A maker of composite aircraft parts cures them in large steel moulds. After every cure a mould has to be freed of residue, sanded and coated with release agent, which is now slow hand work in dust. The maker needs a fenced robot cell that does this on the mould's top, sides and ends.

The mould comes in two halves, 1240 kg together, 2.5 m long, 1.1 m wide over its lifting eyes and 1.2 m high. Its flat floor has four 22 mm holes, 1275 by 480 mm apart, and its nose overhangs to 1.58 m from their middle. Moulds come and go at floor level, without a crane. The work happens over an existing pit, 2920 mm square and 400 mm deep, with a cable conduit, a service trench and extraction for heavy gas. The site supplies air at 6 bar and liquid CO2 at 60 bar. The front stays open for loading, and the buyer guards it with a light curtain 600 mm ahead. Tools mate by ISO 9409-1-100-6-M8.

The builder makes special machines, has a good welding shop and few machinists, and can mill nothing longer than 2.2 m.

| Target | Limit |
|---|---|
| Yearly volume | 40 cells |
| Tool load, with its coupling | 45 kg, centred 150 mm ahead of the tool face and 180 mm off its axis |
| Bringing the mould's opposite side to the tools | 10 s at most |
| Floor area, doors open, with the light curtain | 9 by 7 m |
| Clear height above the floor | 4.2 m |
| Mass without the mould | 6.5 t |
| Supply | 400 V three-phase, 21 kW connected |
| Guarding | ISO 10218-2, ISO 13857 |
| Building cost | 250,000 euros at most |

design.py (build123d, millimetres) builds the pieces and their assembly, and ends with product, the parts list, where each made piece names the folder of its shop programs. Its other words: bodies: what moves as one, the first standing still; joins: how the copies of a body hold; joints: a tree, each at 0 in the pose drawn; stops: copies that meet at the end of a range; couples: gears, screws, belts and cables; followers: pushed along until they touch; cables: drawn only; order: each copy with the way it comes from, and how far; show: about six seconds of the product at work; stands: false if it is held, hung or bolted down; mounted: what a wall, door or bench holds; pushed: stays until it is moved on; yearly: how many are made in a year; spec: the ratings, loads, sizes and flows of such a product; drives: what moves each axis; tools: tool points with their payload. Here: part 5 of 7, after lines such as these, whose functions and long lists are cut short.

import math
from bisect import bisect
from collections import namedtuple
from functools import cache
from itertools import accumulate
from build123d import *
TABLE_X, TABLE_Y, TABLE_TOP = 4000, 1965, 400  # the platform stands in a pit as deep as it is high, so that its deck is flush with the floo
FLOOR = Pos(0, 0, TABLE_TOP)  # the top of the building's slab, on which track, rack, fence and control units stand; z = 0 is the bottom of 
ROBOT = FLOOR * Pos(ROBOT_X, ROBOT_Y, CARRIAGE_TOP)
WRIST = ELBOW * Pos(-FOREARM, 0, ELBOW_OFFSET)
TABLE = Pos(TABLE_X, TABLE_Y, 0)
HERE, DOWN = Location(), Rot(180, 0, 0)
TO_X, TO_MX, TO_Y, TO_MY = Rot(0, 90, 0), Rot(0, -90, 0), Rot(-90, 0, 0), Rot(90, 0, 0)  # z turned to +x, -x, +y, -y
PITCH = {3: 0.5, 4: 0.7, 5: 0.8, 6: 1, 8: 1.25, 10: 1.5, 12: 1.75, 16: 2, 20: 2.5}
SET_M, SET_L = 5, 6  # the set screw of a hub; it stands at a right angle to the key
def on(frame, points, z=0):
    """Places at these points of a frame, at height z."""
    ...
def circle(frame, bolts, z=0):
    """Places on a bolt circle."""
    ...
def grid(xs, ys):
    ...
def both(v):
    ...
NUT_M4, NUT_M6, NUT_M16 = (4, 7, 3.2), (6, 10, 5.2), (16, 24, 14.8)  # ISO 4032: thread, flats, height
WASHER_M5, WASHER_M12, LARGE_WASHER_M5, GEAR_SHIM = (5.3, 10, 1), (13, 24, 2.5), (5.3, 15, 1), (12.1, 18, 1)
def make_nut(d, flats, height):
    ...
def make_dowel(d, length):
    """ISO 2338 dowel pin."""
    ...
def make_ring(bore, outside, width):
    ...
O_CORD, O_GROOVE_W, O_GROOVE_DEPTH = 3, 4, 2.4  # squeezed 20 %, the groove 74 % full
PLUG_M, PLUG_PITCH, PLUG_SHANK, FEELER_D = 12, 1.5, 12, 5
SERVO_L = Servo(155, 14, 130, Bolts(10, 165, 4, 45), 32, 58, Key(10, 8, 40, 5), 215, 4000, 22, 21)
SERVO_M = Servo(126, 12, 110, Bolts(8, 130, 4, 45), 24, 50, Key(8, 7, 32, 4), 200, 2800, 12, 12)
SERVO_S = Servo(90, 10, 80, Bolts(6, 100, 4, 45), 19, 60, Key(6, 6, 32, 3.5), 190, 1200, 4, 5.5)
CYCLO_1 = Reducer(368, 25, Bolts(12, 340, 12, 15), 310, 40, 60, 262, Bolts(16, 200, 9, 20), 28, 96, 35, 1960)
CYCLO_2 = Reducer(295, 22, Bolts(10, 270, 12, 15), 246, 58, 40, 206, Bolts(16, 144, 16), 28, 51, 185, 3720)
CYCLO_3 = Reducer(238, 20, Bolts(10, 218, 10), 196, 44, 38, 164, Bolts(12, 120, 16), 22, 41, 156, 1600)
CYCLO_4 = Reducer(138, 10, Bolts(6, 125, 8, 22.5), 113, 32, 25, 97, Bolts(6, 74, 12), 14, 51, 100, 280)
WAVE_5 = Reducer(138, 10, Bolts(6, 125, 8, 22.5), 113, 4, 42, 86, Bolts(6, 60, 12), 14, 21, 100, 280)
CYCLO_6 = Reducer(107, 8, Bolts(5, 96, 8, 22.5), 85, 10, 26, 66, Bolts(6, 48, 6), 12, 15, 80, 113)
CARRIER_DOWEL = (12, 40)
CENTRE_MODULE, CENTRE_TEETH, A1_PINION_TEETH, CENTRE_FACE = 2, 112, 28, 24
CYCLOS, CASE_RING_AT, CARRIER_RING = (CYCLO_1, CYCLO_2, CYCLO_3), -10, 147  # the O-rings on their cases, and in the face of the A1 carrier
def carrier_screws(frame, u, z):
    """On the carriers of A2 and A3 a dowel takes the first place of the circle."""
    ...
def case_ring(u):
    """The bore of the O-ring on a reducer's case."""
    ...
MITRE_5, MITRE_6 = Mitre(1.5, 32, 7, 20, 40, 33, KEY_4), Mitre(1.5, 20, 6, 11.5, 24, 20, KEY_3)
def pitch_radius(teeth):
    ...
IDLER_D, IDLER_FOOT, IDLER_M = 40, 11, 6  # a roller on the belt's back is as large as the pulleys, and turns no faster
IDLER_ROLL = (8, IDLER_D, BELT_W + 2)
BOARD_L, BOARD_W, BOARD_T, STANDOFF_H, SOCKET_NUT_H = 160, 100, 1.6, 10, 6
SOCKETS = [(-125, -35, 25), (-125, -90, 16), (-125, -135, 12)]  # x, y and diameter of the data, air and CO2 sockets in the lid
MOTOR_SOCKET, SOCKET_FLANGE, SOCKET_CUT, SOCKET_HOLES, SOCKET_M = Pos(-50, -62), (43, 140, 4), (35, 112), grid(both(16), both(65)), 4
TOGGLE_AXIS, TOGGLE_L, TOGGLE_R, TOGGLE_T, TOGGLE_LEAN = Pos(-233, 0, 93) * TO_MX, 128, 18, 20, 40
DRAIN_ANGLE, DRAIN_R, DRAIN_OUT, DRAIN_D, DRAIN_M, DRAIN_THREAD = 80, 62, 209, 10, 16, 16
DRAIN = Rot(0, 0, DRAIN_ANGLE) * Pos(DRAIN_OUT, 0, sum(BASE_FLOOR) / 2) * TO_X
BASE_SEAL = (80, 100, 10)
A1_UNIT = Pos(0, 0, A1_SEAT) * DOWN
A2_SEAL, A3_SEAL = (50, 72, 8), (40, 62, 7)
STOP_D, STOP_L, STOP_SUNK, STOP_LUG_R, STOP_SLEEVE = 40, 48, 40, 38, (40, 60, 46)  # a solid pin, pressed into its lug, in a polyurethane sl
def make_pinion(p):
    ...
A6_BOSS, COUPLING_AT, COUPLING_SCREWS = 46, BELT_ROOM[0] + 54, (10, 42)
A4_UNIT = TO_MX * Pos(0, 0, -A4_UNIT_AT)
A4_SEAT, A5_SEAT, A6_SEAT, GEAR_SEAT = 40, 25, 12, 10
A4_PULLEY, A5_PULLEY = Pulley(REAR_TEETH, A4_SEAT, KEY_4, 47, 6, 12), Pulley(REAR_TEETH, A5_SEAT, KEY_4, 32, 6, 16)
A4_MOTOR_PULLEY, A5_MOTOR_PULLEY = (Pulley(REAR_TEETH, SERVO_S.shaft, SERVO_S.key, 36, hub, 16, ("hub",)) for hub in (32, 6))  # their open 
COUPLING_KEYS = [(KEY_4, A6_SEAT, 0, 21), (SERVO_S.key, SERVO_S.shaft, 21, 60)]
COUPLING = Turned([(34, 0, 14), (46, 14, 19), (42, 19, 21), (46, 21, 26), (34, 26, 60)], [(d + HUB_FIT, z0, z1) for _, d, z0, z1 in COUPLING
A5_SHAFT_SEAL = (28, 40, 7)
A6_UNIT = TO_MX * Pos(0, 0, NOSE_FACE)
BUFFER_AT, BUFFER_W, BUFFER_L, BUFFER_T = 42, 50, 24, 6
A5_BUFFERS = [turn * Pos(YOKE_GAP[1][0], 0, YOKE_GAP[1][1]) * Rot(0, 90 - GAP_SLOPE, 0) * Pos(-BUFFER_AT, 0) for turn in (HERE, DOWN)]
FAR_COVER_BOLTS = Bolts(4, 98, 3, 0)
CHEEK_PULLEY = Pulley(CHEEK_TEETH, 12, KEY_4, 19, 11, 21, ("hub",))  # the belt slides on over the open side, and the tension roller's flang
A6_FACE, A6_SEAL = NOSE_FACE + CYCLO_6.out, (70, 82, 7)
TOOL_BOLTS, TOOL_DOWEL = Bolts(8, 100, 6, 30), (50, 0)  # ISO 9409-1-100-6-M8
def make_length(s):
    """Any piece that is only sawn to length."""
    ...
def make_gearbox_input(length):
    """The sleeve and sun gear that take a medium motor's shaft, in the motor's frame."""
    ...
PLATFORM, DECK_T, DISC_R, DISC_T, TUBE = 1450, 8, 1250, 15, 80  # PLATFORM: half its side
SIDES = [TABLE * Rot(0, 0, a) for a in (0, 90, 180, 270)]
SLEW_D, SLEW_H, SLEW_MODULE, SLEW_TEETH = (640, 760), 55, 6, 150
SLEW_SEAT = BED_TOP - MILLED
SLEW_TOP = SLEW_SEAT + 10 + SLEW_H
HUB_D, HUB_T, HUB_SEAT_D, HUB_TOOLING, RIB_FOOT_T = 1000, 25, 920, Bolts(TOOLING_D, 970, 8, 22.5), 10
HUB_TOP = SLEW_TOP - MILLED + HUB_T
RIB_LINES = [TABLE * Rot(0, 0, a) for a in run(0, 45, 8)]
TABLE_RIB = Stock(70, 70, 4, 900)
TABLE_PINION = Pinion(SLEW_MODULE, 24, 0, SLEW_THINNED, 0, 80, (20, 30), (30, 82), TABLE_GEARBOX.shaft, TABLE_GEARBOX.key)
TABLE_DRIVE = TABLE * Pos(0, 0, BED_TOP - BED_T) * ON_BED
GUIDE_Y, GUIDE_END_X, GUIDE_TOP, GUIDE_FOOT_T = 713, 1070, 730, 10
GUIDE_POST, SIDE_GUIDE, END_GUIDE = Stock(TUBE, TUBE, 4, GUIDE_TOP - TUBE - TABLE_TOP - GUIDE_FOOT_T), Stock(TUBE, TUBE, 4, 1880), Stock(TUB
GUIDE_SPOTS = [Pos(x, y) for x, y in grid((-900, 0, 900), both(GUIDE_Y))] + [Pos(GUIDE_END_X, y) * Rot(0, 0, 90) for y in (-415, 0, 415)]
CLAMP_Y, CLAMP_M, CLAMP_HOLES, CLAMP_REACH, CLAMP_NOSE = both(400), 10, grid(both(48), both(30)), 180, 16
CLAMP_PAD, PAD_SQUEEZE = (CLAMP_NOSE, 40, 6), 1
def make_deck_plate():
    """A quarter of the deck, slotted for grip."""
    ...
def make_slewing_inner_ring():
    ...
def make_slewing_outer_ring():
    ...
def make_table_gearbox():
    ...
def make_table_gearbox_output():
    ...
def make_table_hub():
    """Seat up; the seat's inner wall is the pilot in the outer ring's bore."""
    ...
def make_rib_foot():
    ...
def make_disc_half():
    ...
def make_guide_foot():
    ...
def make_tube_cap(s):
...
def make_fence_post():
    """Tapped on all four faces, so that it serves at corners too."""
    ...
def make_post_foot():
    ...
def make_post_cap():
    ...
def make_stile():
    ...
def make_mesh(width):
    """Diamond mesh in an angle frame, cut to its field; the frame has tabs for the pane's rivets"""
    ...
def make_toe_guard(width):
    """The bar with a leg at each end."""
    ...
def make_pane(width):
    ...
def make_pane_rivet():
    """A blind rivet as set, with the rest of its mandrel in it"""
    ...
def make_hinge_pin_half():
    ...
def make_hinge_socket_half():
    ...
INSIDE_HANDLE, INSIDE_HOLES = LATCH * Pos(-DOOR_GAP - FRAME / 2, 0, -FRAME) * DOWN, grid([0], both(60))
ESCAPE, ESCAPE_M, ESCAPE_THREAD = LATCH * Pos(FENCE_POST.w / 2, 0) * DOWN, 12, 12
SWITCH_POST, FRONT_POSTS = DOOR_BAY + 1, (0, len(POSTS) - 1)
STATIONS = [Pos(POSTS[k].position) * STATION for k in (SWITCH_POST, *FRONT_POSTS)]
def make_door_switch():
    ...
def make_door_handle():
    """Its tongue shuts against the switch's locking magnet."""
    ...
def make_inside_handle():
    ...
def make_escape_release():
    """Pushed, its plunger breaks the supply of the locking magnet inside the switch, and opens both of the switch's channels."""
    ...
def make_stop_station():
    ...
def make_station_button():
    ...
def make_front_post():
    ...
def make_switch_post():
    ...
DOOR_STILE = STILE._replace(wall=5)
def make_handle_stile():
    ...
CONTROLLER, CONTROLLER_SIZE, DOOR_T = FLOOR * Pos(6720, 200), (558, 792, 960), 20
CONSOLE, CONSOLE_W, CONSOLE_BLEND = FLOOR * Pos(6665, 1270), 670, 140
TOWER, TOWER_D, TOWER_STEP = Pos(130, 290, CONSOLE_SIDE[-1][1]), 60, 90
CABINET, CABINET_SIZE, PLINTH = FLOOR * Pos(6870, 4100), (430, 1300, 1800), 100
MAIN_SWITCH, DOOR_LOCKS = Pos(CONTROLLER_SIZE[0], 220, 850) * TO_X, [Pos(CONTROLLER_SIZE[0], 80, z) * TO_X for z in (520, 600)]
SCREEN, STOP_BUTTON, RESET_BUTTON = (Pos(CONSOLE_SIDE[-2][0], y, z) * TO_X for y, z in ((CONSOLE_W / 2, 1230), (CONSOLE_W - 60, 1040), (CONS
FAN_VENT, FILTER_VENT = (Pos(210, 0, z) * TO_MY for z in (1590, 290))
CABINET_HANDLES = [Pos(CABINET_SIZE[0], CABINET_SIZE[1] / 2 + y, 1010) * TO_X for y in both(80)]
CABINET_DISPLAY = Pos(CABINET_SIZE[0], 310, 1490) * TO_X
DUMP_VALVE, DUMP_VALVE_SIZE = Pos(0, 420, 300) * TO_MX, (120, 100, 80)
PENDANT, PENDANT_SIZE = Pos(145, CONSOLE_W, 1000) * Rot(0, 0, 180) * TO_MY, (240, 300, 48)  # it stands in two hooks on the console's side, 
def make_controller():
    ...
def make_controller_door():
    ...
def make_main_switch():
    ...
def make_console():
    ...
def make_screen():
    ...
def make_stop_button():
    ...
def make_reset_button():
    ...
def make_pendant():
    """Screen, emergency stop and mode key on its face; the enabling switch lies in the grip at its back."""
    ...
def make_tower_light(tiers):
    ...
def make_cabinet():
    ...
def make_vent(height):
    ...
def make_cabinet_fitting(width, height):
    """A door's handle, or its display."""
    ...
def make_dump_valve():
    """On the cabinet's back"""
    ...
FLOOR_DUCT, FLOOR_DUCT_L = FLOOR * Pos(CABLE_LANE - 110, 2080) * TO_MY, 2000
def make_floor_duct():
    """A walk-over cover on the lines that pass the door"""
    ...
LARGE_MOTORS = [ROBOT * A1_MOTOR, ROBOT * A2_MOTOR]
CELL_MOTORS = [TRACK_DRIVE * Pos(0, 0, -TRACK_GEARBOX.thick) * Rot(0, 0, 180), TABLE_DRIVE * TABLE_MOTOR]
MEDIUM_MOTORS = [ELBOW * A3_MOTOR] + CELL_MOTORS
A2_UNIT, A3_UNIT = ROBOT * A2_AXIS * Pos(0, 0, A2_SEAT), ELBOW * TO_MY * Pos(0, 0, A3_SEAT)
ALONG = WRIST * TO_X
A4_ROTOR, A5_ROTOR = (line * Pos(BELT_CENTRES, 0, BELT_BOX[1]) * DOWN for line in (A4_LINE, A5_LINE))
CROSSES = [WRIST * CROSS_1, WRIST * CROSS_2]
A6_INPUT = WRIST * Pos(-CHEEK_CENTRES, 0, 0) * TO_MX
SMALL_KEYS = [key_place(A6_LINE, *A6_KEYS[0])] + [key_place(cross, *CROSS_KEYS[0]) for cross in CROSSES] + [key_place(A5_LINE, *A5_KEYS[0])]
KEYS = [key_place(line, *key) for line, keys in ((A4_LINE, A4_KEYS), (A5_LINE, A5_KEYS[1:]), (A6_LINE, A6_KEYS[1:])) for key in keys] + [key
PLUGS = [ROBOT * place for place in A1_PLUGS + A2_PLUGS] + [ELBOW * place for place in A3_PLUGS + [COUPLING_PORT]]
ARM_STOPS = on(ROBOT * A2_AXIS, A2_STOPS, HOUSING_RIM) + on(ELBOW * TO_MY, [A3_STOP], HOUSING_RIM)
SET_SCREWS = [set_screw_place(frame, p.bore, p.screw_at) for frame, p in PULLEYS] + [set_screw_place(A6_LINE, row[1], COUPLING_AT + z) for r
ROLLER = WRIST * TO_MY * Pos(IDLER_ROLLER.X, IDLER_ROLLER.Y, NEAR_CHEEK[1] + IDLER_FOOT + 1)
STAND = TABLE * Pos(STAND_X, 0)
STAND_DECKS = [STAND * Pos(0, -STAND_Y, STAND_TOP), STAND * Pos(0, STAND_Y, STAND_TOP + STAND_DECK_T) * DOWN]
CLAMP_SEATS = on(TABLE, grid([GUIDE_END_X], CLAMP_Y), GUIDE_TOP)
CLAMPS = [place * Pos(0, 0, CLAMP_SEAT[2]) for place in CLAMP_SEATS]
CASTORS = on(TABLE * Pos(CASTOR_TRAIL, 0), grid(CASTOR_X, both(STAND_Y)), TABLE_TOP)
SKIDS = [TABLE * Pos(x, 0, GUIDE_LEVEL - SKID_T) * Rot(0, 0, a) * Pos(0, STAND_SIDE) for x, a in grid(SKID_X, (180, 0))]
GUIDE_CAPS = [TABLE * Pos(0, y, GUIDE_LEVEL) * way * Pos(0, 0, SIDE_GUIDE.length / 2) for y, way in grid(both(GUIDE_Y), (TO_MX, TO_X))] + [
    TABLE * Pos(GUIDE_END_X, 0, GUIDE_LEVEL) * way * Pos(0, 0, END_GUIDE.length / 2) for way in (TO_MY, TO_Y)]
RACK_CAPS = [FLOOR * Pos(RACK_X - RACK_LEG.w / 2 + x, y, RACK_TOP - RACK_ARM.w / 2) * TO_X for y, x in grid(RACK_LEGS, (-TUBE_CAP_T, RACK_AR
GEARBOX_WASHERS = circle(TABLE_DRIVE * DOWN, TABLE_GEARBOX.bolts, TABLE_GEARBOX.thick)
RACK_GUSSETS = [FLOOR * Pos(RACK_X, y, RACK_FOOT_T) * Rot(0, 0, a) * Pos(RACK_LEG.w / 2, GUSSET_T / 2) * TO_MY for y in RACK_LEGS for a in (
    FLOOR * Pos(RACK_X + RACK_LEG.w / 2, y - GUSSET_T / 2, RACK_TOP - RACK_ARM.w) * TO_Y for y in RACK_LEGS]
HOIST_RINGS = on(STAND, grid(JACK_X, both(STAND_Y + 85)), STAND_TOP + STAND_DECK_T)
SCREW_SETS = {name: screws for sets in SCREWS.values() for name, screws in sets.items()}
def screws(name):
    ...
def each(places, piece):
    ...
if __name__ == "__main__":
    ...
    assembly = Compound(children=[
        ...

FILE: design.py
        *each([side * Pos(0, 0, TABLE_TOP - DECK_T) for side in SIDES], make_deck_plate()),  # Deck plate
        TABLE * Pos(0, 0, SLEW_SEAT) * make_slewing_inner_ring(),  # Slewing inner ring-1
        TABLE * Pos(0, 0, SLEW_TOP - SLEW_H) * make_slewing_outer_ring(),  # Slewing outer ring-1
        TABLE_DRIVE * make_table_gearbox(),  # Table gearbox case-1
        TABLE_DRIVE * make_table_gearbox_output(),  # Table gearbox output-1
        CELL_MOTORS[1] * make_gearbox_input(99.8),  # Table gearbox input-1
        TABLE_DRIVE * make_pinion(TABLE_PINION),  # Table pinion-1
        *each(GEARBOX_WASHERS, make_ring(*WASHER_M12)),  # Gearbox washer
        TABLE * Pos(0, 0, HUB_TOP) * DOWN * make_table_hub(),  # Table hub-1
        *each([line * Pos(0, 0, HUB_TOP) for line in RIB_LINES], make_rib_foot()),  # Rib foot
        *each([line * Pos(300, 0, HUB_TOP + RIB_FOOT_T + TABLE_RIB.w / 2) * TO_X for line in RIB_LINES], make_length(TABLE_RIB)),  # Table rib
        *each([TABLE * Pos(0, 0, TABLE_TOP - DISC_T), TABLE * Pos(0, 0, TABLE_TOP) * DOWN], make_disc_half()),  # Disc half
        *each([TABLE * Pos(0, 0, TABLE_TOP) * spot for spot in GUIDE_SPOTS], make_guide_foot()),  # Guide foot
        *each([TABLE * Pos(0, 0, TABLE_TOP + GUIDE_FOOT_T) * spot for spot in GUIDE_SPOTS], make_length(GUIDE_POST)),  # Guide post
        *each([TABLE * Pos(-SIDE_GUIDE.length / 2, y, GUIDE_LEVEL) * TO_X for y in both(GUIDE_Y)], make_length(SIDE_GUIDE)),  # Side guide
        TABLE * Pos(GUIDE_END_X, -END_GUIDE.length / 2, GUIDE_LEVEL) * TO_Y * make_length(END_GUIDE),  # End guide-1
        *each(CLAMP_SEATS, make_clamp_seat()),  # Clamp seat
        *each(GUIDE_CAPS, make_tube_cap(SIDE_GUIDE)),  # Guide cap
        *each(CLAMPS, make_toggle_clamp()),  # Toggle clamp
        *each(CLAMPS, make_clamp_arm()),  # Clamp arm
        *each([clamp * Pos(-CLAMP_REACH, 0, PAD_FACE) for clamp in CLAMPS], make_ring(*CLAMP_PAD)),  # Clamp pad
        *each([STAND * Pos(-STAND_BEAM.length / 2, y, STAND_TOP - STAND_BEAM.w / 2) * TO_X for y in both(STAND_Y)], make_length(STAND_BEAM)),  # Stand beam
        *each([TABLE * Pos(x, -STAND_CROSS.length / 2, STAND_TOP - 70) * TO_Y for x in STAND_CROSS_X], make_length(STAND_CROSS)),  # Stand cross tube
        *each(STAND_DECKS, make_stand_deck()),  # Stand deck
        *each([TABLE * Pos(x, -SADDLE.length / 2, MOULD_LOW - SADDLE.h / 2) * TO_Y for x in SADDLE_X], make_saddle()),  # Saddle
        *each(on(TABLE, grid(SADDLE_X, MOULD_PIN_Y), MOULD_LOW - SADDLE.h), make_dowel(*MOULD_PIN)),  # Mould pin
        *each(SKIDS, make_stand_skid()),  # Stand skid
        *each([TABLE * Pos(GUIDE_END_X - TUBE / 2, y, GUIDE_LEVEL) * TO_MX for y in both(STAND_Y - (STAND_BEAM.h + BUMPER.h) / 2)], make_length(BUMPER)),  # Stand bumper
        *each([TABLE * Pos(0, y + APRON_T / 2, TABLE_TOP + CASTOR_H) * TO_MY for y in both(STAND_SIDE - 14)], make_stand_apron()),  # Stand apron
        *each(CASTORS, make_castor()),  # Castor
        *each(CASTORS, make_castor_fork()),  # Castor fork
        *each([castor * CASTOR_AXLE for castor in CASTORS], make_castor_wheel()),  # Castor wheel
        *each(HOIST_RINGS, make_hoist_ring()),  # Hoist ring
        *each([ring * Pos(0, 0, -STAND_DECK_T) * DOWN for ring in HOIST_RINGS], make_nut(*NUT_M16)),  # Hoist nut
        TABLE * make_mould_half(**MOULD_FRONT),  # Front mould half-1
        TABLE * make_mould_half(**MOULD_REAR),  # Rear mould half-1
        HELD * make_changer_master(),  # Changer master-1
        HELD * make_changer_valve(),  # Changer valve-1
        HELD * make_co2_valve(),  # CO2 valve-1
        PARKED[0] * make_co2_nipple(),  # CO2 nipple-1
        HELD * Pos(*TOOL_DOWEL, -MASTER_L - CHANGER_DOWEL[1] / 2) * make_dowel(*CHANGER_DOWEL),  # Changer dowel-1
        *each([HELD, *PARKED[:2]], make_tool_plate()),  # Tool plate
        HELD * make_sander(),  # Sander-1
        HELD * make_sander_pad(),  # Sander pad-1
        PARKED[0] * make_blast_nozzle(),  # Blast nozzle-1
        PARKED[1] * make_applicator(),  # Applicator-1
        PARKED[2] * make_blast_feeder(),  # Blast feeder-1
        PARKED[2] * VENT_VALVE * make_vent_valve(),  # CO2 vent valve-1
        *each(on(FLOOR, grid([RACK_X], RACK_LEGS)), make_rack_foot()),  # Rack foot
        *each(on(FLOOR, grid([RACK_X], RACK_LEGS), RACK_FOOT_T), make_length(RACK_LEG)),  # Rack leg
        *each([FLOOR * Pos(RACK_X - RACK_LEG.w / 2, y, RACK_TOP - RACK_ARM.w / 2) * TO_X for y in RACK_LEGS], make_length(RACK_ARM)),  # Rack arm
        *each(RACK_CAPS, make_tube_cap(RACK_ARM)),  # Rack cap
        *each(RACK_GUSSETS, make_rack_gusset()),  # Rack gusset
        FLOOR * Pos(RACK_X + 230, RACK_LEGS[0] + RACK_ARM.h / 2, RACK_TOP - RACK_ARM.w / 2) * TO_Y * make_length(RACK_BEAM),  # Rack beam-1
        *each([FLOOR * Pos(0, y + GUSSET_T / 2) * TO_MY for y in RACK_LEGS], make_rack_frame()),  # Rack frame
        *each([SLOPE * Pos(s, RACK_RAIL_START, -RACK_BAR.w - RACK_RAIL.w / 2) * TO_Y for s in RACK_RAIL_AT], make_length(RACK_RAIL)),  # Rack rail
        *each([SLOPE * Pos(-20, y, -RACK_BAR.w / 2) * TO_X for y in RACK_BAR_Y], make_length(RACK_BAR)),  # Rack bar
        *each([SLOPE * Pos(NEST_AT, y) for y in NESTS], make_tool_nest()),  # Tool nest
        CRADLE * make_sander_cradle(),  # Sander cradle-1
        *each(PIN_PLACES, make_nest_pin()),  # Nest pin
        *each(POSTS, make_post_foot()),  # Post foot
        *each([p * Pos(0, 0, FENCE_FOOT_T) for k, p in enumerate(POSTS) if k not in (SWITCH_POST, *FRONT_POSTS)], make_fence_post()),  # Fence post
        *each([Pos(POSTS[k].position) * Pos(0, 0, FENCE_FOOT_T) for k in FRONT_POSTS], make_front_post()),  # Front post
        POSTS[SWITCH_POST] * Pos(0, 0, FENCE_FOOT_T) * make_switch_post(),  # Switch post-1
        *each([p * Pos(0, 0, FENCE_H - FENCE_CAP_T) for p in POSTS], make_post_cap()),  # Post cap
        *each([p for bay in PANELS for p in stiles(bay)], make_stile()),  # Stile
        *each([p for bay in PANELS for p in rails(bay, RAIL_HEIGHTS)], make_length(PANEL_RAIL)),  # Panel rail
        *each([p for bay in PANELS for p in rails(bay, MID_HEIGHT)], make_length(MID_RAIL)),  # Mid rail
        *each([toe(bay) for bay in PANELS], make_toe_guard(BAY - FENCE_POST.w - 2)),  # Toe guard
        *each([p for bay in PANELS for p in fields(bay)], make_mesh(PANEL_RAIL.length)),  # Mesh
        stiles(DOOR_FRAME, DOOR_GAP)[0] * make_length(DOOR_STILE),  # Hinge stile-1
        stiles(DOOR_FRAME, DOOR_GAP)[1] * make_handle_stile(),  # Handle stile-1
        *each(rails(DOOR_FRAME, RAIL_HEIGHTS, DOOR_GAP), make_length(DOOR_RAIL)),  # Door rail
        *each(rails(DOOR_FRAME, MID_HEIGHT, DOOR_GAP), make_length(DOOR_MID_RAIL)),  # Door mid rail
        toe(DOOR_FRAME) * make_toe_guard(DOOR_RAIL.length + 80),  # Door toe guard-1
        *each(fields(DOOR_FRAME), make_mesh(DOOR_RAIL.length)),  # Door mesh
        *each(PANES, make_pane(PANEL_RAIL.length)),  # Pane
        *each(DOOR_PANES, make_pane(DOOR_RAIL.length)),  # Door pane
        *each(PANE_RIVETS, make_pane_rivet()),  # Pane rivet
        *each(HINGES, make_hinge_pin_half()),  # Hinge pin half
        *each(HINGES, make_hinge_socket_half()),  # Hinge socket half

        LATCH * make_door_switch(),  # Door switch-1
        LATCH * make_door_handle(),  # Door handle-1
        INSIDE_HANDLE * make_inside_handle(),  # Inside handle-1
        ESCAPE * make_escape_release(),  # Escape release-1
        *each(STATIONS, make_stop_station()),  # Stop station
        *each(STATIONS, make_station_button()),  # Station button
        CONTROLLER * make_controller(),  # Controller-1
        CONTROLLER * make_controller_door(),  # Controller door-1
        CONTROLLER * MAIN_SWITCH * make_main_switch(),  # Main switch-1
        CONSOLE * make_console(),  # Console-1
        CONSOLE * SCREEN * make_screen(),  # Screen-1
        CONSOLE * STOP_BUTTON * make_stop_button(),  # Stop button-1
        CONSOLE * RESET_BUTTON * make_reset_button(),  # Reset button-1
        CONSOLE * PENDANT * make_pendant(),  # Pendant-1
        CONSOLE * TOWER * make_tower_light(1),  # Green light-1
        CONSOLE * TOWER * Pos(0, 0, TOWER_STEP) * make_tower_light(1),  # Amber light-1
        CONSOLE * TOWER * Pos(0, 0, 2 * TOWER_STEP) * make_tower_light(2),  # Red light-1
        CABINET * make_cabinet(),  # Cabinet-1
        CABINET * FAN_VENT * make_vent(240),  # Fan vent-1
        CABINET * FILTER_VENT * make_vent(140),  # Filter vent-1
        *each([CABINET * place for place in CABINET_HANDLES], make_cabinet_fitting(40, 160)),  # Cabinet handle
        CABINET * CABINET_DISPLAY * make_cabinet_fitting(150, 110),  # Cabinet display-1
        CABINET * DUMP_VALVE * make_dump_valve(),  # Dump valve-1
        FLOOR_DUCT * make_floor_duct(),  # Floor duct-1
        *screws("Base screw"),  # Base screw
        *screws("A1 carrier screw"),  # A1 carrier screw
        *screws("Box screw"),  # Box screw
        *screws("Lid screw"),  # Lid screw
        *screws("Motor socket screw"),  # Motor socket screw
        *screws("Standoff screw"),  # Standoff screw
        *screws("Board screw"),  # Board screw
        *screws("Base earth screw"),  # Base earth screw
        *screws("Lid earth screw"),  # Lid earth screw
        *screws("Block screw"),  # Block screw
        *screws("Track gearbox screw"),  # Track gearbox screw
        *screws("Track motor screw"),  # Track motor screw
        *screws("Overtravel sensor screw"),  # Overtravel sensor screw
        *screws("Chain arm screw"),  # Chain arm screw
        *screws("Chain screw"),  # Chain screw
        *screws("A1 case screw"),  # A1 case screw
        *screws("A1 motor screw"),  # A1 motor screw
        *screws("A2 case screw"),  # A2 case screw
        *screws("A2 motor screw"),  # A2 motor screw
        *screws("A2 carrier screw"),  # A2 carrier screw
        *screws("A3 carrier screw"),  # A3 carrier screw
        *screws("Hub cover screw"),  # Hub cover screw
        *screws("A3 case screw"),  # A3 case screw
        *screws("A3 motor screw"),  # A3 motor screw
        *screws("Belt motor screw"),  # Belt motor screw
        *screws("A6 motor screw"),  # A6 motor screw
        *screws("Belt cover screw"),  # Belt cover screw
        *screws("Tube screw"),  # Tube screw
        *screws("A4 case screw"),  # A4 case screw
        *screws("A4 output screw"),  # A4 output screw
        *screws("Stem screw"),  # Stem screw
        *screws("A5 output screw"),  # A5 output screw
        *screws("Trunnion screw"),  # Trunnion screw
        *screws("A5 case screw"),  # A5 case screw
        *screws("Cartridge screw"),  # Cartridge screw
        *screws("Idler screw"),  # Idler screw
        *screws("Nose screw"),  # Nose screw
        *screws("Near cover screw"),  # Near cover screw
        *screws("Far cover screw"),  # Far cover screw
        *screws("Flange screw"),  # Flange screw
        *screws("Changer screw"),  # Changer screw
        *screws("Sander screw"),  # Sander screw
        *screws("Rail screw"),  # Rail screw
        *screws("Track joint screw"),  # Track joint screw
        *screws("Levelling screw"),  # Levelling screw
        *screws("Rack screw"),  # Rack screw
        *screws("Slewing ring screw"),  # Slewing ring screw
        *screws("Table gearbox screw"),  # Table gearbox screw
        *screws("Table motor screw"),  # Table motor screw
        *screws("Nozzle screw"),  # Nozzle screw
        *screws("Panel screw"),  # Panel screw
        *screws("Chain anchor screw"),  # Chain anchor screw
        *screws("Earth screw"),  # Earth screw
        *screws("Door switch screw"),  # Door switch screw
        *screws("Hub screw"),  # Hub screw
        *screws("Guide screw"),  # Guide screw
        *screws("Clamp screw"),  # Clamp screw
        *screws("Handle screw"),  # Handle screw
        *screws("Inside handle screw"),  # Inside handle screw
        *screws("Station screw"),  # Station screw
        *screws("CO2 valve screw"),  # CO2 valve screw
        *screws("CO2 nipple screw"),  # CO2 nipple screw
    ])


# ---------------------------------------------------------------- The product

ORANGE, BLACK, YELLOW, TEAL, LILAC = "#d9620f paint", "#1c1c1e paint", "#b9b70e paint", "#86b2b2 paint", "#9a9cb8 paint"
GREEN, GREY, DARK, BEIGE = "#b4ecb4 paint", "#808080 paint", "#4a4a4c paint", "#cfcba6 paint"
STEEL, IRON, CAST_ALUMINIUM = "mild steel S235", "ductile iron", "aluminium A356"
ABOVE, BELOW, RIGHT, LEFT, BACK, FRONT = [0, 0, 1], [0, 0, -1], [1, 0, 0], [-1, 0, 0], [0, 1, 0], [0, -1, 0]


def xyz(v):
    return [round(c, 3) + 0 for c in (v.position if isinstance(v, Location) else v)]


def z_of(place):
    return xyz(Plane(place).z_dir)


def x_of(place):
    return xyz(Plane(place).x_dir)


def copies(name, count=None):
    return [f"{name}-{k + 1}" for k in range(count or len(SCREW_SETS[name][2]))]


def one(*names):
    """Copies by name; a name without a number is its piece's first copy."""
    return [name if name[0] == "@" or name.rpartition("-")[2].isdigit() else f"{name}-1" for name in names]


def made(name, material, finish, **more):
    return {name: {"folder": name.lower().replace(" ", "_"), "material": material, "finish": finish, **more}}


def bought(name, what, material, finish, kg, **more):
    return {name: {"bought": what, "material": material, "finish": finish, "grams": round(1000 * kg, 1), **more}}


def unit(what, material, *parts):
    """The parts (name, finish, kg) of one bought unit."""
    return {name: entry for part, finish, kg in parts for name, entry in bought(part, what, material, finish, kg).items()}


def threads(places, m, depth, male=False, pitch=None):
    return [{"male": male, "d": m, "pitch": pitch or PITCH[m], "from": xyz(p), "to": xyz(p * Pos(0, 0, -depth))} for p in places]


def put(names, way=None, travel=0, **more):
    step = {"put": one(*([names] if isinstance(names, str) else names)), **more}
    return {**step, "from": way, "travel": travel} if way else step


def screw_in(name, first=0, last=None):
    """The step for a set of screws, or for a run of them that points one way."""
    m, length, places = SCREW_SETS[name]
    return put(copies(name)[first:last], z_of(places[first]), length + 2 * m)


def along_z(name, places, travel, *numbers):
    """Steps for the copies of these numbers, each down the z of its place."""
    return [put(f"{name}-{k}", z_of(places[k - 1]), travel) for k in numbers]


def screw_out(name, ways):
    """Steps for screws that come in from the side before they go down their holes."""
    m, length, places = SCREW_SETS[name]
    return [put(copy, path=[xyz(Plane(place).z_dir * (length + 2)), xyz(Vector(way) * 100)]) for copy, place, way in zip(copies(name), places, ways)]


def aside(name, way, travel, *steps):
    """A group that is built aside and then put in."""
    return [{"group": name, "steps": list(steps)}, put("@" + name, way, travel)]


def join(kind, *pairs):
    return [[*one(*pair), kind] for pair in pairs]


def hinge(name, on_body, moves, place, limits=None):
    return {"name": name, "type": "hinge", "on": on_body, "moves": moves, "at": xyz(place), "axis": z_of(place), **({"range": list(limits)} if limits else {})}


def slide(name, on_body, moves, place, limits):
    return {**hinge(name, on_body, moves, place, limits), "type": "slide"}


def couple(follows, drive, between, **how):
    return {"follows": follows, "drive": drive, "between": one(*between), **how}


def motor_pieces(size, s):
    what = f"AC servomotor {s.watts / 1000:g} kW 400 V, {s.standstill} N m at standstill, flange {s.flange}, with 24 V holding brake, resolver and thermistor"
    parts = (("case", "aluminium", BLACK, 0.24), ("stator", "electrical steel", "copper", 0.42), ("rotor", "alloy steel", "bright steel", 0.2), ("brake", "steel", "blackened steel", 0.12), ("resolver", "steel", "zinc steel", 0.02))
    return {name: entry for part, material, finish, share in parts for name, entry in bought(f"{size} motor {part}", what, material, finish, share * s.kg).items()}


def motor_fixed(size, k):
    return [f"{size} motor {part}-{k}" for part in ("case", "stator", "brake", "resolver")]


def motor(size, k):
    return motor_fixed(size, k) + [f"{size} motor rotor-{k}"]


def geared(s, u, efficiency, before=1):
    """What a motor holds for good behind its gearing, as far as the reducer bears it; before: the ratio ahead of the reducer."""
    return min(s.standstill * before * u.ratio * efficiency, u.torque)


def drive(joint, size, k, rated, peak, speed, **more):
    return {"joint": joint, "by": [f"{size} motor stator-{k}", f"{size} motor rotor-{k}"], "rated": math.floor(rated), "peak": peak, "speed": speed, "brake": True, **more}


def pose(*angles):
    return {f"A{k + 1}": angle for k, angle in enumerate(angles)}


def reducer_pieces(axis, kind, u, extras, output, gear, kg, finish="blackened steel"):
    what = f"{kind}, {u.ratio} to 1, {u.torque} N m, with {extras}"
    back = {"threads": threads(circle(DOWN, FAR_COVER_BOLTS, u.depth), FAR_COVER_BOLTS.m, 10)} if u == WAVE_5 else {}
    return {**bought(f"{axis} reducer case", what, "alloy steel", finish, kg[0], **back),
            **bought(f"{axis} reducer {output}", what, "alloy steel", "bright steel", kg[1], threads=threads(carrier_screws(HERE, u, u.out), u.out_bolts.m, u.out_depth)),
            **bought(f"{axis} {gear}", what, "case-hardening steel", "ground steel", kg[2])}


def bearing_pieces(name, what, kg):
    return {**bought(f"{name} inner ring", what, "bearing steel", "ground steel", 0.3 * kg), **bought(f"{name} outer ring", what, "bearing steel", "ground steel", 0.7 * kg)}


def rings(name, k=1):
    return [f"{name} inner ring-{k}", f"{name} outer ring-{k}"]


def seal_piece(name, size):
    return bought(name, "rotary shaft seal {} x {} x {}, type A, FKM".format(*size), "rubber FKM", "black rubber", size[1] / 2500)


def pulley_piece(name, p, kg):
    r = p.hub / 2 if p.screw_at < p.hub_l else pitch_radius(p.teeth) - 3
    return bought(name, f"timing pulley HTD 5M, {p.teeth} teeth, 15 mm belt, bore {p.bore}, hub {p.hub_l} long, flanged on the {' and the '.join(p.flanges)} side, keyway, set screw hole", "aluminium 6061", "aluminium", kg,
                  threads=threads([Pos(0, r, p.screw_at) * TO_Y], SET_M, r - p.bore / 2))


def mitre_piece(name, g, bore, kg):
    return bought(name, f"mitre gear module {g.module}, {g.teeth} teeth, bore {bore}, keyway, case-hardened", "case-hardening steel", "ground steel", kg)


def socket_pieces(name, rating, d, kg):
    return {**bought(name, f"{rating}, panel thread M{d}, with its plug", "zinc", "zinc steel", kg, threads=threads([HERE], d, 10, True, 1.5)),
            **bought(f"{name} nut", f"panel nut M{d} x 1.5", "brass", "zinc steel", d / 1800, threads=threads([Pos(0, 0, SOCKET_NUT_H)], d, SOCKET_NUT_H, pitch=1.5))}


def o_ring(name, bore):
    return {name: {"bought": f"ORING {bore}x{O_CORD}", "material": "rubber FKM"}}


PANEL_SOCKETS = ["Data socket", "Air socket", "CO2 socket"]
PANEL_NUTS = [f"{name} nut" for name in PANEL_SOCKETS]
IDLER_UNIT = f"flanged tension roller {IDLER_D} x {IDLER_ROLL[2]} on ball bearings, on a swing arm"
PLUG = {"threads": threads([HERE], PLUG_M, PLUG_SHANK, True, PLUG_PITCH)}
ARM_PIECES = {
    **made("Base", IRON, ORANGE), **made("Column", IRON, ORANGE), **made("Lower arm", IRON, ORANGE),
    **made("Connector box", CAST_ALUMINIUM, ORANGE), **made("Elbow housing", CAST_ALUMINIUM, ORANGE), **made("Forearm tube", CAST_ALUMINIUM, ORANGE),
    **made("Wrist head", CAST_ALUMINIUM, ORANGE), **made("Yoke", CAST_ALUMINIUM, ORANGE),
    **made("Box lid", "aluminium 5052-H32", ORANGE), **made("Shoulder cover", "aluminium 5052-H32", ORANGE), **made("Elbow cover", "aluminium 5052-H32", ORANGE),
    **made("Belt cover", "aluminium 5052-H32", ORANGE), **made("Near cover", "PA12", ORANGE), **made("Far cover", "PA12", ORANGE),
    **made("Cable tube", "steel C45", "blackened steel"), **made("A1 pinion", "case-hardening steel 16MnCr5", "bright steel"),
    **{name: entry for shaft in ("A4", "A4 extension", "A5", "A5 extension", "A6 extension") for name, entry in made(f"{shaft} shaft", "alloy steel 42CrMo4", "bright steel").items()},
    **made("A6 shaft", "bearing steel 100Cr6", "bright steel"),
    **made("Cross shaft", "alloy steel 42CrMo4", "bright steel"), **made("Pressure ring", "steel C45", "blackened steel"),
    **made("A4 flange", "aluminium 7075-T6", ORANGE), **made("Trunnion", "aluminium 7075-T6", "aluminium"), **made("Cartridge", "aluminium 7075-T6", "aluminium"),
    **made("Nose cap", "aluminium 6061-T6", ORANGE), **made("Tool flange", "alloy steel 42CrMo4", "blackened steel"), **made("Resolver board", "FR4", "green plastic"),
    **made("Stop pin", "alloy steel 42CrMo4", "blackened steel"), **made("Toggle pin", "alloy steel 42CrMo4", "blackened steel"), **made("Stop toggle", STEEL, "blackened steel"),
    **made("A5 spacer", "aluminium 6061-T6", "aluminium"),
    **motor_pieces("Large", SERVO_L), **motor_pieces("Medium", SERVO_M), **motor_pieces("Small", SERVO_S),
    **reducer_pieces("A1", "hollow cycloidal reducer size 200", CYCLO_1, "main bearings, seals and centre gear", "carrier", "centre gear", (25, 30, 6)),
    **reducer_pieces("A2", "cycloidal reducer size 380", CYCLO_2, "main bearings, seal and input gear", "carrier", "input gear", (19, 24, 1.4)),
    **reducer_pieces("A3", "cycloidal reducer size 160", CYCLO_3, "main bearings, seal and input gear", "carrier", "input gear", (9.5, 12, 0.7)),
    **reducer_pieces("A4", "hollow cycloidal reducer size 140", CYCLO_4, "two roller bearings for 1160 N m of tilt and shaft seals on output and input", "output", "eccentric shaft", (1.7, 2.2, 0.3)),
    **reducer_pieces("A5", "strain wave reducer, shaft unit 32, high torque", WAVE_5, "crossed roller bearing", "output", "wave generator", (1.6, 1.4, 0.16)),
    **reducer_pieces("A6", "cycloidal reducer size 110", CYCLO_6, "two roller bearings for 500 N m of tilt", "output", "eccentric shaft", (0.8, 0.85, 0.055)),
    **{name: entry for k, u in enumerate(CYCLOS) for name, entry in o_ring(f"A{k + 1} case O-ring", case_ring(u)).items()}, **o_ring("A1 carrier O-ring", CARRIER_RING + 1),
    **bearing_pieces("A4 shaft bearing", "thin section bearing 40 x 52 x 7, radial", 0.034), **bearing_pieces("Yoke bearing", "thin section bearing 100 x 125 x 13, radial", 0.31),
    **{f"{name} {side} ring": {"bought": f"BEARING {size}"} for name, size in (("A5 rear bearing", 6805), ("A5 front bearing", 6205), ("Cross bearing", 6901), ("A6 shaft bearing", 6800)) for side in ("inner", "outer")},
    **bought("Snap ring", "snap ring SB 19 for bores, without lugs", "spring steel", "blackened steel", 0.0007, flexible=True),
    **bought("Gear spacer", "precision spacer ring 10 x 13 x 4, in steps of 0.05", "steel", "ground steel", 0.0016),
    **bought("A6 coupling", "steel disc coupling 46 x 60, one disc pack, 35 N m, 0.5 of axial travel either way, bores 12 and 19 with keyways", "aluminium", "aluminium", 0.15,
             threads=[thread for row, z in zip(COUPLING_KEYS, COUPLING_SCREWS) for thread in threads([Pos(0, COUPLING.outside[0][0] / 2, z) * TO_Y], SET_M, (COUPLING.outside[0][0] - row[1]) / 2)]),
    **bought("Steady bearing", "drawn cup needle bearing HK1312, 13 x 19 x 12", "bearing steel", "ground steel", 0.01),
    **seal_piece("A1 seal", BASE_SEAL), **seal_piece("A2 seal", A2_SEAL), **seal_piece("A3 seal", A3_SEAL), **seal_piece("A5 shaft seal", A5_SHAFT_SEAL), **seal_piece("A6 seal", A6_SEAL),
    **bought("Sealing cap", "sealing end cap VK 52 x 7, NBR on steel", "rubber NBR", "black rubber", 0.02),
    **pulley_piece("A4 pulley", A4_PULLEY, 0.11), **pulley_piece("A5 pulley", A5_PULLEY, 0.14), **pulley_piece("A4 motor pulley", A4_MOTOR_PULLEY, 0.21),
    **pulley_piece("A5 motor pulley", A5_MOTOR_PULLEY, 0.16), **pulley_piece("Cheek pulley", CHEEK_PULLEY, 0.06),
    **bought("Rear belt", "timing belt round-tooth 5 mm, 15 wide, endless, 400 long, 80 teeth", "rubber", "black rubber", 0.02, flexible=True),
    **bought("Cheek belt", "timing belt round-tooth 5 mm, 15 wide, endless, 305 long, 61 teeth", "rubber", "black rubber", 0.015, flexible=True),
    **mitre_piece("A5 shaft gear", MITRE_5, A5_SEAT, 0.1), **mitre_piece("A5 input gear", MITRE_5, 15, 0.15), **mitre_piece("A6 mitre gear", MITRE_6, 10, 0.035),
    **bought("Key", "parallel key DIN 6885 A 4 x 4 x 12", "steel C45", "bright steel", 0.0014), **bought("Small key", "parallel key DIN 6885 A 3 x 3 x 10", "steel C45", "bright steel", 0.0007),
    **bought("Belt idler", IDLER_UNIT, "steel", "zinc steel", 0.035), **bought("Idler roller", IDLER_UNIT, "aluminium", "aluminium", 0.06),
    **bought("Gear shim", "shim ring DIN 988 12 x 18 x 1", "steel", "bright steel", 0.001),
    **bought("Stop sleeve", "polyurethane spring tube {} x {} x {}, 90 Shore A".format(*STOP_SLEEVE), "polyurethane rubber", "#d9620f rubber", 0.09),
    **bought("A5 buffer", f"polyurethane buffer pad {BUFFER_W} x {BUFFER_L} x {BUFFER_T}, 90 Shore A", "polyurethane rubber", "black rubber", 0.009),
    **bought("Drain plug", "taper plug DIN 906 M16 x 1.5", "steel", "zinc steel", 0.013, threads=threads([HERE], DRAIN_M, 10, True, PLUG_PITCH)),
    **bought("Screw plug", "screw plug DIN 908 M12 x 1.5 with sealing ring", "steel", "zinc steel", 0.016, **PLUG),
    **bought("Zeroing cartridge", "gauge cartridge M12 x 1.5 with sprung feeler and cap", "steel", "blackened steel", 0.04, **PLUG),
    **bought("Motor socket", "modular rectangular connector size 24 B with hood and gland: 3 x 4 contacts 830 V 40 A, 2 x 6 contacts 830 V 16 A, 12 contacts 250 V 10 A, earth frame with screen clamps", "aluminium", "zinc steel", 0.95),
    "Motor socket nut": {"bought": f"ISO4032 M{SOCKET_M}"}, **socket_pieces("Data socket", "keyed circular connector, 17 contacts, 60 V 7 A", SOCKETS[0][2], 0.15),
    **socket_pieces("Air socket", "bulkhead air coupling, 10 bar", SOCKETS[1][2], 0.08), **socket_pieces("CO2 socket", "bulkhead coupling for liquid CO2, 100 bar", SOCKETS[2][2], 0.06),
    **bought("Standoff", "hexagon standoff M3 x 10, female", "brass", "brass", 0.002, threads=threads([Pos(0, 0, STANDOFF_H)], 3, STANDOFF_H)),
    **bought("Cable grommet", "split multi-hole cable grommet for a 64 mm hole", "rubber EPDM", "black rubber", 0.06),
    **bought("Column cable clamp", "split multi-hole cable clamp insert for a 70 mm tube", "rubber EPDM", "black rubber", 0.09),
    **bought("Duct cable clamp", "split multi-hole cable clamp insert, 150 x 85", "rubber EPDM", "black rubber", 0.42),
    **bought("Hose holder", "rubber strap with three hose holes", "rubber EPDM", "#d9620f rubber", 0.07),
    **bought("Trunnion washer", "large washer 5.3 x 15 x 1", "steel", "zinc steel", 0.001),
    "Base dowel": {"bought": "ISO2338 12x30"}, "Carrier dowel": {"bought": "ISO2338 {}x{}".format(*CARRIER_DOWEL)}, "Set screw": {"bought": f"ISO4026 M{SET_M}x{SET_L}"}, "Motor washer": {"bought": "ISO7089 M5"},
}
ARM_BODIES = {
    "carriage": one("Base", *copies("Base dowel", 2), "A1 seal", "Connector box", "Box lid", "Motor socket", *copies("Motor socket nut", 4), *PANEL_SOCKETS, *PANEL_NUTS, *copies("Standoff", 4), "Resolver board",
                    "A1 reducer carrier", "A1 carrier O-ring", "Drain plug", "Toggle pin", "Duct cable clamp", "Earth lug-4", "Earth lug-5", "Earth nut"),
    "column": one("Column", "Cable tube", "Column cable clamp", "A1 reducer case", *motor_fixed("Large", 1), *motor_fixed("Large", 2), "A2 reducer case", "A2 seal", "A1 case O-ring", "A2 case O-ring",
                  *copies("Stop pin", 2), *copies("Stop sleeve", 2), *copies("Screw plug", 4), "Zeroing cartridge"),
    "lower arm": one("Lower arm", *copies("Cable grommet", 2), "Shoulder cover", "Elbow cover", "A2 reducer carrier", "A3 reducer carrier", *copies("Carrier dowel", 2)),
    "forearm": one("Elbow housing", "Belt cover", "Forearm tube", "A3 reducer case", "A3 seal", *motor_fixed("Medium", 1), *motor_fixed("Small", 1), *motor_fixed("Small", 2), *motor_fixed("Small", 3),
                   "A3 case O-ring", "Stop pin-3", "Stop sleeve-3", *copies("Screw plug", 7)[4:], "Zeroing cartridge-2", "Cable grommet-3", "Hose holder", *copies("Motor washer", 8),
                   *copies("Rear belt", 2), "A4 shaft bearing outer ring", "A4 reducer case"),
    "wrist head": one("Wrist head", "Pressure ring", "Sealing cap", "A4 reducer output", "A4 flange", "A5 shaft seal", "A5 front bearing outer ring", "A5 reducer output", "Trunnion", "Yoke bearing inner ring", *copies("Cross bearing outer ring", 2),
                      "A5 spacer", *copies("Trunnion washer", 6)),
    "yoke": one("Yoke", *copies("A5 buffer", 2), "A5 reducer case", "Yoke bearing outer ring", "Cartridge", "Cross bearing outer ring-3", "Cross bearing outer ring-4", "Cheek belt", "Belt idler",
                "Near cover", "Far cover", "A6 reducer case", "Nose cap", "A6 seal"),
    "flange": one("Tool flange", "A6 reducer output"),
    "A1 centre gear": one("A1 centre gear"), "A1 toggle": one("Stop toggle"), "idler": one("Idler roller"),
    "A1 rotor": one("Large motor rotor-1", "A1 pinion"),
    "A2 rotor": one("Large motor rotor-2", "A2 input gear"),
    "A3 rotor": one("Medium motor rotor-1", "A3 input gear"),
    "A4 shaft": one("A4 shaft", "A4 extension shaft", "A4 eccentric shaft", "Key-1", "Key-2", "A4 pulley", "Set screw-1", "A4 shaft bearing inner ring", "A5 rear bearing outer ring"),
    "A4 rotor": one("Small motor rotor-1", "A4 motor pulley", "Set screw-3"),
    "A5 input": one("A5 wave generator", "A5 input gear"),
    "A5 shaft": one("A5 shaft", "A5 extension shaft", "A5 shaft gear", "Small key-4", "Key-3", "A5 pulley", "Set screw-2", "A5 rear bearing inner ring", "A5 front bearing inner ring", "Steady bearing",
                    *copies("A6 shaft bearing outer ring", 2), "Snap ring"),
    "A5 rotor": one("Small motor rotor-2", "A5 motor pulley", "Set screw-4"),
    "A6 input": one("A6 eccentric shaft", "A6 mitre gear-4"),
    "A6 front cross shaft": one("Cross shaft-2", "A6 mitre gear-3", "Small key-3", "Gear shim-2", "Key-6", "Cheek pulley-2", "Set screw-6", "Cross bearing inner ring-3", "Cross bearing inner ring-4"),
    "A6 rear cross shaft": one("Cross shaft-1", "A6 mitre gear-2", "Small key-2", "Gear shim-1", "Key-5", "Cheek pulley-1", "Set screw-5", *copies("Cross bearing inner ring", 2)),
    "A6 rotor": one("Small motor rotor-3", "A6 coupling", "Set screw-7", "Set screw-8", "Key-4", "A6 shaft", "A6 extension shaft", "Small key-1", "A6 mitre gear-1", "Gear spacer", *copies("A6 shaft bearing inner ring", 2)),
}
# The flanges of the motors and of the wrist's reducers, the connector box, its lid and the covers go on with liquid gasket (A1 to A3 have O-rings), and the wrist is greased for life; neither is drawn
# The A4 shaft bearing is the floating one: its outer ring is only pushed in, and can creep by END_FLOAT
ARM_JOINS = join(
    "press", ("Base dowel-1", "Carriage plate"), ("Base dowel-2", "Carriage plate"), ("A1 seal", "Base"), ("Cable tube", "Column"), ("A2 seal", "Column"), ("A3 seal", "Elbow housing"),
    ("A1 pinion", "Large motor rotor-1"), ("A2 input gear", "Large motor rotor-2"), ("A3 input gear", "Medium motor rotor-1"), ("A4 shaft bearing inner ring", "A4 extension shaft"), ("A4 shaft bearing outer ring", "Elbow housing"),
    ("A5 rear bearing outer ring", "A4 pulley"), ("A5 rear bearing inner ring", "A5 extension shaft"), ("Steady bearing", "A5 extension shaft"),
    *grid(copies("A6 shaft bearing inner ring", 2), ["A6 shaft"]),
    ("A5 front bearing inner ring", "A5 shaft"), ("A5 spacer", "A4 flange"), ("Sealing cap", "Wrist head"), ("A5 shaft gear", "A5 shaft"), ("A5 input gear", "A5 wave generator"), ("A5 shaft seal", "A4 flange"),
    ("A6 mitre gear-1", "A6 shaft"), ("A6 mitre gear-4", "A6 eccentric shaft"), ("A6 seal", "Nose cap"), *[(f"{axis} shaft", f"{axis} extension shaft") for axis in ("A4", "A5", "A6")],
    ("Column cable clamp", "Cable tube"), *grid(copies("Cable grommet", 2), ["Lower arm"]), ("Cable grommet-3", "Elbow housing"), *zip(copies("Stop sleeve", 3), copies("Stop pin", 3)),
    *zip(copies("Stop pin", 3), ("Column", "Column", "Elbow housing")), ("Toggle pin", "Base"), ("Carrier dowel-1", "A2 reducer carrier"), ("Carrier dowel-2", "A3 reducer carrier"),
    ("Yoke bearing inner ring", "Trunnion"), ("Yoke bearing outer ring", "Yoke"), *[(f"A6 mitre gear-{k + 1}", f"Cross shaft-{k}") for k in (1, 2)],
    *[(f"Cross bearing inner ring-{k + 1}", f"Cross shaft-{k // 2 + 1}") for k in range(4)],
    *[(f"Cross bearing outer ring-{k + 1}", ("Trunnion", "Cartridge")[k // 2]) for k in range(4)]) + join("clamp", ("Hose holder", "Forearm tube"), ("Duct cable clamp", "Base"))
ARM_JOINS += join("glue", *grid(copies("A5 buffer", 2), ["Yoke"])) + join("snap", ("Snap ring", "A5 shaft"))
# The ranges count from the pose as drawn, where A2 stands at -90 and A3 at +90.
# The controller keeps them; beyond them A1 has its drag stop, and A2, A3 and A5 have buffers. Each axis is zeroed by a cartridge or by gauge pins.
ARM_JOINTS = [
    hinge("A1", "carriage", "column", ROBOT * A1_UNIT * DOWN, (-185, 185)),
    hinge("A2", "column", "lower arm", A2_UNIT, (-45, 125)),
    hinge("A3", "lower arm", "forearm", A3_UNIT, (-210, 68)),
    hinge("A4", "forearm", "wrist head", WRIST * A4_UNIT, (-350, 350)),
    hinge("A5", "wrist head", "yoke", WRIST * TO_MY, (-119, 119)),
    hinge("A6", "yoke", "flange", WRIST * A6_UNIT, (-350, 350)),
    hinge("A1 toggle", "carriage", "A1 toggle", ROBOT * TOGGLE_AXIS * Pos(0, 0, TOGGLE_T / 2), (-2 * TOGGLE_LEAN, 0)), hinge("idler", "yoke", "idler", ROLLER),
    *[hinge(name, carrier, name, place) for name, carrier, place in (
        ("A1 centre gear", "column", ROBOT * A1_UNIT), ("A1 rotor", "column", LARGE_MOTORS[0]), ("A2 rotor", "column", LARGE_MOTORS[1]), ("A3 rotor", "forearm", MEDIUM_MOTORS[0]),
        ("A4 shaft", "forearm", WRIST * A4_UNIT), ("A4 rotor", "forearm", A4_ROTOR), ("A5 input", "wrist head", WRIST * TO_Y), ("A5 shaft", "wrist head", ALONG), ("A5 rotor", "forearm", A5_ROTOR),
        ("A6 input", "yoke", A6_INPUT), ("A6 front cross shaft", "yoke", CROSSES[1]), ("A6 rear cross shaft", "wrist head", CROSSES[0]), ("A6 rotor", "wrist head", ALONG))],
]
ARM_COUPLES = [
    couple("A1 centre gear", "A1", ("A1 centre gear", "A1 reducer carrier"), ratio=CYCLO_1.ratio, unit=True),
    couple("A1 rotor", "A1 centre gear", ("A1 pinion", "A1 centre gear"), ratio=-CENTRE_TEETH / A1_PINION_TEETH),
    couple("A2 rotor", "A2", ("A2 input gear", "A2 reducer carrier"), ratio=CYCLO_2.ratio, unit=True),
    couple("A3 rotor", "A3", ("A3 input gear", "A3 reducer carrier"), ratio=-CYCLO_3.ratio, unit=True),
    couple("A4 shaft", "A4", ("A4 eccentric shaft", "A4 reducer output"), ratio=-CYCLO_4.ratio, unit=True),
    couple("A4 rotor", "A4 shaft", ("A4 motor pulley", "A4 pulley"), belt="Rear belt-1"),
    couple("A5 input", "A5", ("A5 wave generator", "A5 reducer case"), ratio=-WAVE_5.ratio - 1, unit=True),
    couple("A5 shaft", "A5 input", ("A5 shaft gear", "A5 input gear"), ratio=-1),
    couple("A5 rotor", "A5 shaft", ("A5 motor pulley", "A5 pulley"), belt="Rear belt-2"),
    couple("A6 input", "A6", ("A6 eccentric shaft", "A6 reducer output"), ratio=-CYCLO_6.ratio, unit=True),
    couple("A6 front cross shaft", "A6 input", ("A6 mitre gear-3", "A6 mitre gear-4"), ratio=-1),
    couple("A6 rear cross shaft", "A6 front cross shaft", ("Cheek pulley-1", "Cheek pulley-2"), belt="Cheek belt-1"),
    couple("A6 rotor", "A6 rear cross shaft", ("A6 mitre gear-1", "A6 mitre gear-2"), ratio=-1),
]
# The gearing passes 85 % on A1 to A3 and 72 % in the wrist. With the payload at full reach, A1 and A2 come to speed in 0.3 s and A3 and A5 in 0.2 s.
ARM_DRIVES = [
    drive("A1", "Large", 1, geared(SERVO_L, CYCLO_1, 0.85, CENTRE_TEETH / A1_PINION_TEETH), 4900, 128),
    drive("A2", "Large", 2, geared(SERVO_L, CYCLO_2, 0.85), 6000, 102), drive("A3", "Medium", 1, geared(SERVO_M, CYCLO_3, 0.85), 3000, 128),
    drive("A4", "Small", 1, geared(SERVO_S, CYCLO_4, 0.72), 430, 260), drive("A5", "Small", 2, geared(SERVO_S, WAVE_5, 0.72), 430, 245, **{"with": "A4"}),
    drive("A6", "Small", 3, geared(SERVO_S, CYCLO_6, 0.72), 178, 322, **{"with": "A4"}),
]


def set_screws(*numbers):
    return along_z("Set screw", SET_SCREWS, 50, *numbers)


def sealed_reducer(axis, gear, way, travel, *more):
    """A cycloidal reducer that goes in with its O-rings."""
    parts = [f"{axis} reducer case", f"{axis} reducer carrier", f"{axis} {gear}"]
    return aside(f"{axis} reducer", way, travel, put(parts), put(f"{axis} case O-ring", xyz(-Vector(way)), 130), *more)


def stop_steps(*numbers):
    return [*along_z("Stop pin", ARM_STOPS, 60, *numbers), *along_z("Stop sleeve", ARM_STOPS, 60, *numbers)]


def key_in(name, k, places):
    return put(f"{name}-{k}", x_of(places[k - 1]), 10)


def outward(name):
    """For each screw of a set round the forearm, the way from its axis."""
    return [Vector(0, *xyz(p.position - WRIST.position)[1:]).normalized() for p in SCREW_SETS[name][2]]


def cross_shaft(k, housing):
    """The steps that put a cross shaft with its bearings and gear into its housing."""
    return [put(housing), put(rings("Cross bearing", 2 * k - 1), BACK, 20), put(f"Cross shaft-{k}", FRONT, 70), put(rings("Cross bearing", 2 * k), FRONT, 45),
            put(f"Gear shim-{k}", BACK, 20), key_in("Small key", k + 1, SMALL_KEYS), put(f"A6 mitre gear-{k + 1}", BACK, 20), key_in("Key", k + 4, KEYS)]


# Each rear belt is laid slack over its shaft's pulley before the A6 shaft and the motors are there; the motor's pulley then slides into it.
# The wrist slides on with its near side open, where the A5 gears are seen into mesh; the A6 gears mesh as the trunnion goes in.
# Only when the wrist has located the A6 shaft is its coupling made fast on the motor.
ARM_ORDER = [
    put(copies("Base dowel", 2), ABOVE, 30),
    *aside("column on base", ABOVE, 300,
           put("Column"), put("Cable tube", ABOVE, 650), put("Column cable clamp", ABOVE, 480),
           *sealed_reducer("A1", "centre gear", BELOW, 200, put("A1 carrier O-ring", BELOW, 10)), screw_in("A1 case screw"),
           *aside("base", BELOW, 120, put("Base"), put("A1 seal", ABOVE, 70), put("Drain plug", z_of(DRAIN), 20), put("Stop toggle", LEFT, 40), put("Toggle pin", LEFT, 70)),
           screw_in("A1 carrier screw")),
    screw_in("Base screw"), put("Earth lug-4", ABOVE, 20), screw_in("Base earth screw"), put("Duct cable clamp", RIGHT, 70), put("Connector box", RIGHT, 60), put(copies("Box screw"), RIGHT, 200),
    *aside("lid", RIGHT, 60, put("Box lid"), put(PANEL_SOCKETS, RIGHT, 30), put(PANEL_NUTS, LEFT, 20), put("Motor socket", RIGHT, 30), screw_in("Motor socket screw"), put(copies("Motor socket nut", 4), LEFT, 20),
           screw_in("Lid earth screw"), put("Earth lug-5", LEFT, 20), put("Earth nut", LEFT, 20), put(copies("Standoff", 4), LEFT, 20), screw_in("Standoff screw"), put("Resolver board", LEFT, 20), screw_in("Board screw")),
    screw_in("Lid screw"),
    *aside("A1 motor", ABOVE, 450, put(motor("Large", 1)), put("A1 pinion", BELOW, 70)), screw_in("A1 motor screw"),
    put("A2 seal", BACK, 320), *sealed_reducer("A2", "input gear", FRONT, 200), screw_in("A2 case screw"),
    put(motor("Large", 2), BACK, 380), screw_in("A2 motor screw"),
    *along_z("Screw plug", PLUGS, 20, 1, 2, 3, 4), put("Zeroing cartridge-1", BACK, 40), *stop_steps(1, 2), put("Carrier dowel-1", FRONT, 40),
    *aside("lower arm", FRONT, 100, put("Lower arm"), put(copies("Cable grommet", 2), BACK, 40)), screw_in("A2 carrier screw"),
    *aside("elbow", BACK, 100,
           put("Elbow housing"), put("A3 seal", BACK, 260), *sealed_reducer("A3", "input gear", FRONT, 150), screw_in("A3 case screw"),
           put(motor("Medium", 1), BACK, 300), screw_in("A3 motor screw"), *along_z("Screw plug", PLUGS, 20, 5, 6), put("Zeroing cartridge-2", BACK, 40), *stop_steps(3),
           put("Carrier dowel-2", FRONT, 40), put("Cable grommet-3", ABOVE, 40)),
    screw_in("A3 carrier screw"), put(["Shoulder cover", "Elbow cover"], FRONT, 30), screw_in("Hub cover screw"),
    put("Forearm tube", LEFT, 40), *screw_out("Tube screw", outward("Tube screw")), put(["A4 reducer case", "A4 reducer output", "A4 eccentric shaft"], LEFT, 80), screw_in("A4 case screw"),
    *aside("A4 shaft", RIGHT, 760, put("A4 shaft"), put("A4 extension shaft", RIGHT, 40), key_in("Key", 1, KEYS), put(rings("A4 shaft bearing"), RIGHT, 40), key_in("Key", 2, KEYS), put("A4 pulley", RIGHT, 30), *set_screws(1)),
    put("Rear belt-1", in_place="wound"),

    *aside("A5 shaft", RIGHT, 1000, put("A5 extension shaft"), put("Steady bearing", LEFT, 50), put("A5 shaft", LEFT, 40),
           put(rings("A5 rear bearing"), RIGHT, 50), key_in("Key", 3, KEYS), put("A5 pulley", RIGHT, 40), *set_screws(2)),
    put("Rear belt-2", in_place="wound"),
    put("A4 flange", LEFT, 250), screw_in("A4 output screw"), put("A5 shaft seal", LEFT, 220), put("A5 spacer", LEFT, 220), put(rings("A5 front bearing"), LEFT, 50), key_in("Small key", 4, SMALL_KEYS),
    *aside("A6 shaft", RIGHT, 1000, put("A6 shaft"), put("A6 extension shaft", RIGHT, 40), key_in("Key", 4, KEYS), put("A6 coupling", RIGHT, 30), *set_screws(7)),
    *[put(rings("A6 shaft bearing", k), LEFT, 40) for k in (2, 1)], put("Snap ring", LEFT, 30), put("Gear spacer", LEFT, 30),
    key_in("Small key", 1, SMALL_KEYS), put("A5 shaft gear", LEFT, 40), put("A6 mitre gear-1", LEFT, 30),
    *aside("A4 motor", RIGHT, 350, put(motor("Small", 1)), put("A4 motor pulley", LEFT, 60), *set_screws(3)),
    *aside("A5 motor", RIGHT, 350, put(motor("Small", 2)), put("A5 motor pulley", LEFT, 60), *set_screws(4)),
    put(copies("Motor washer", 8), RIGHT, 20), screw_in("Belt motor screw"),
    put(motor("Small", 3), RIGHT, 300), screw_in("A6 motor screw"), put("Hose holder", in_place="wound"),
    put("Belt cover", ABOVE, 30), screw_in("Belt cover screw"),
    *aside("wrist", LEFT, 260,
           put("Wrist head"), put("Sealing cap", LEFT, 20), *aside("yoke", LEFT, 180, put("Yoke"), *along_z("A5 buffer", A5_BUFFERS, 20, 1, 2)),
           put(["A5 reducer case", "A5 reducer output", "A5 wave generator"], BACK, 90), screw_in("A5 case screw"), put("Pressure ring", FRONT, 130), screw_in("A5 output screw"), put("A5 input gear", FRONT, 130)),
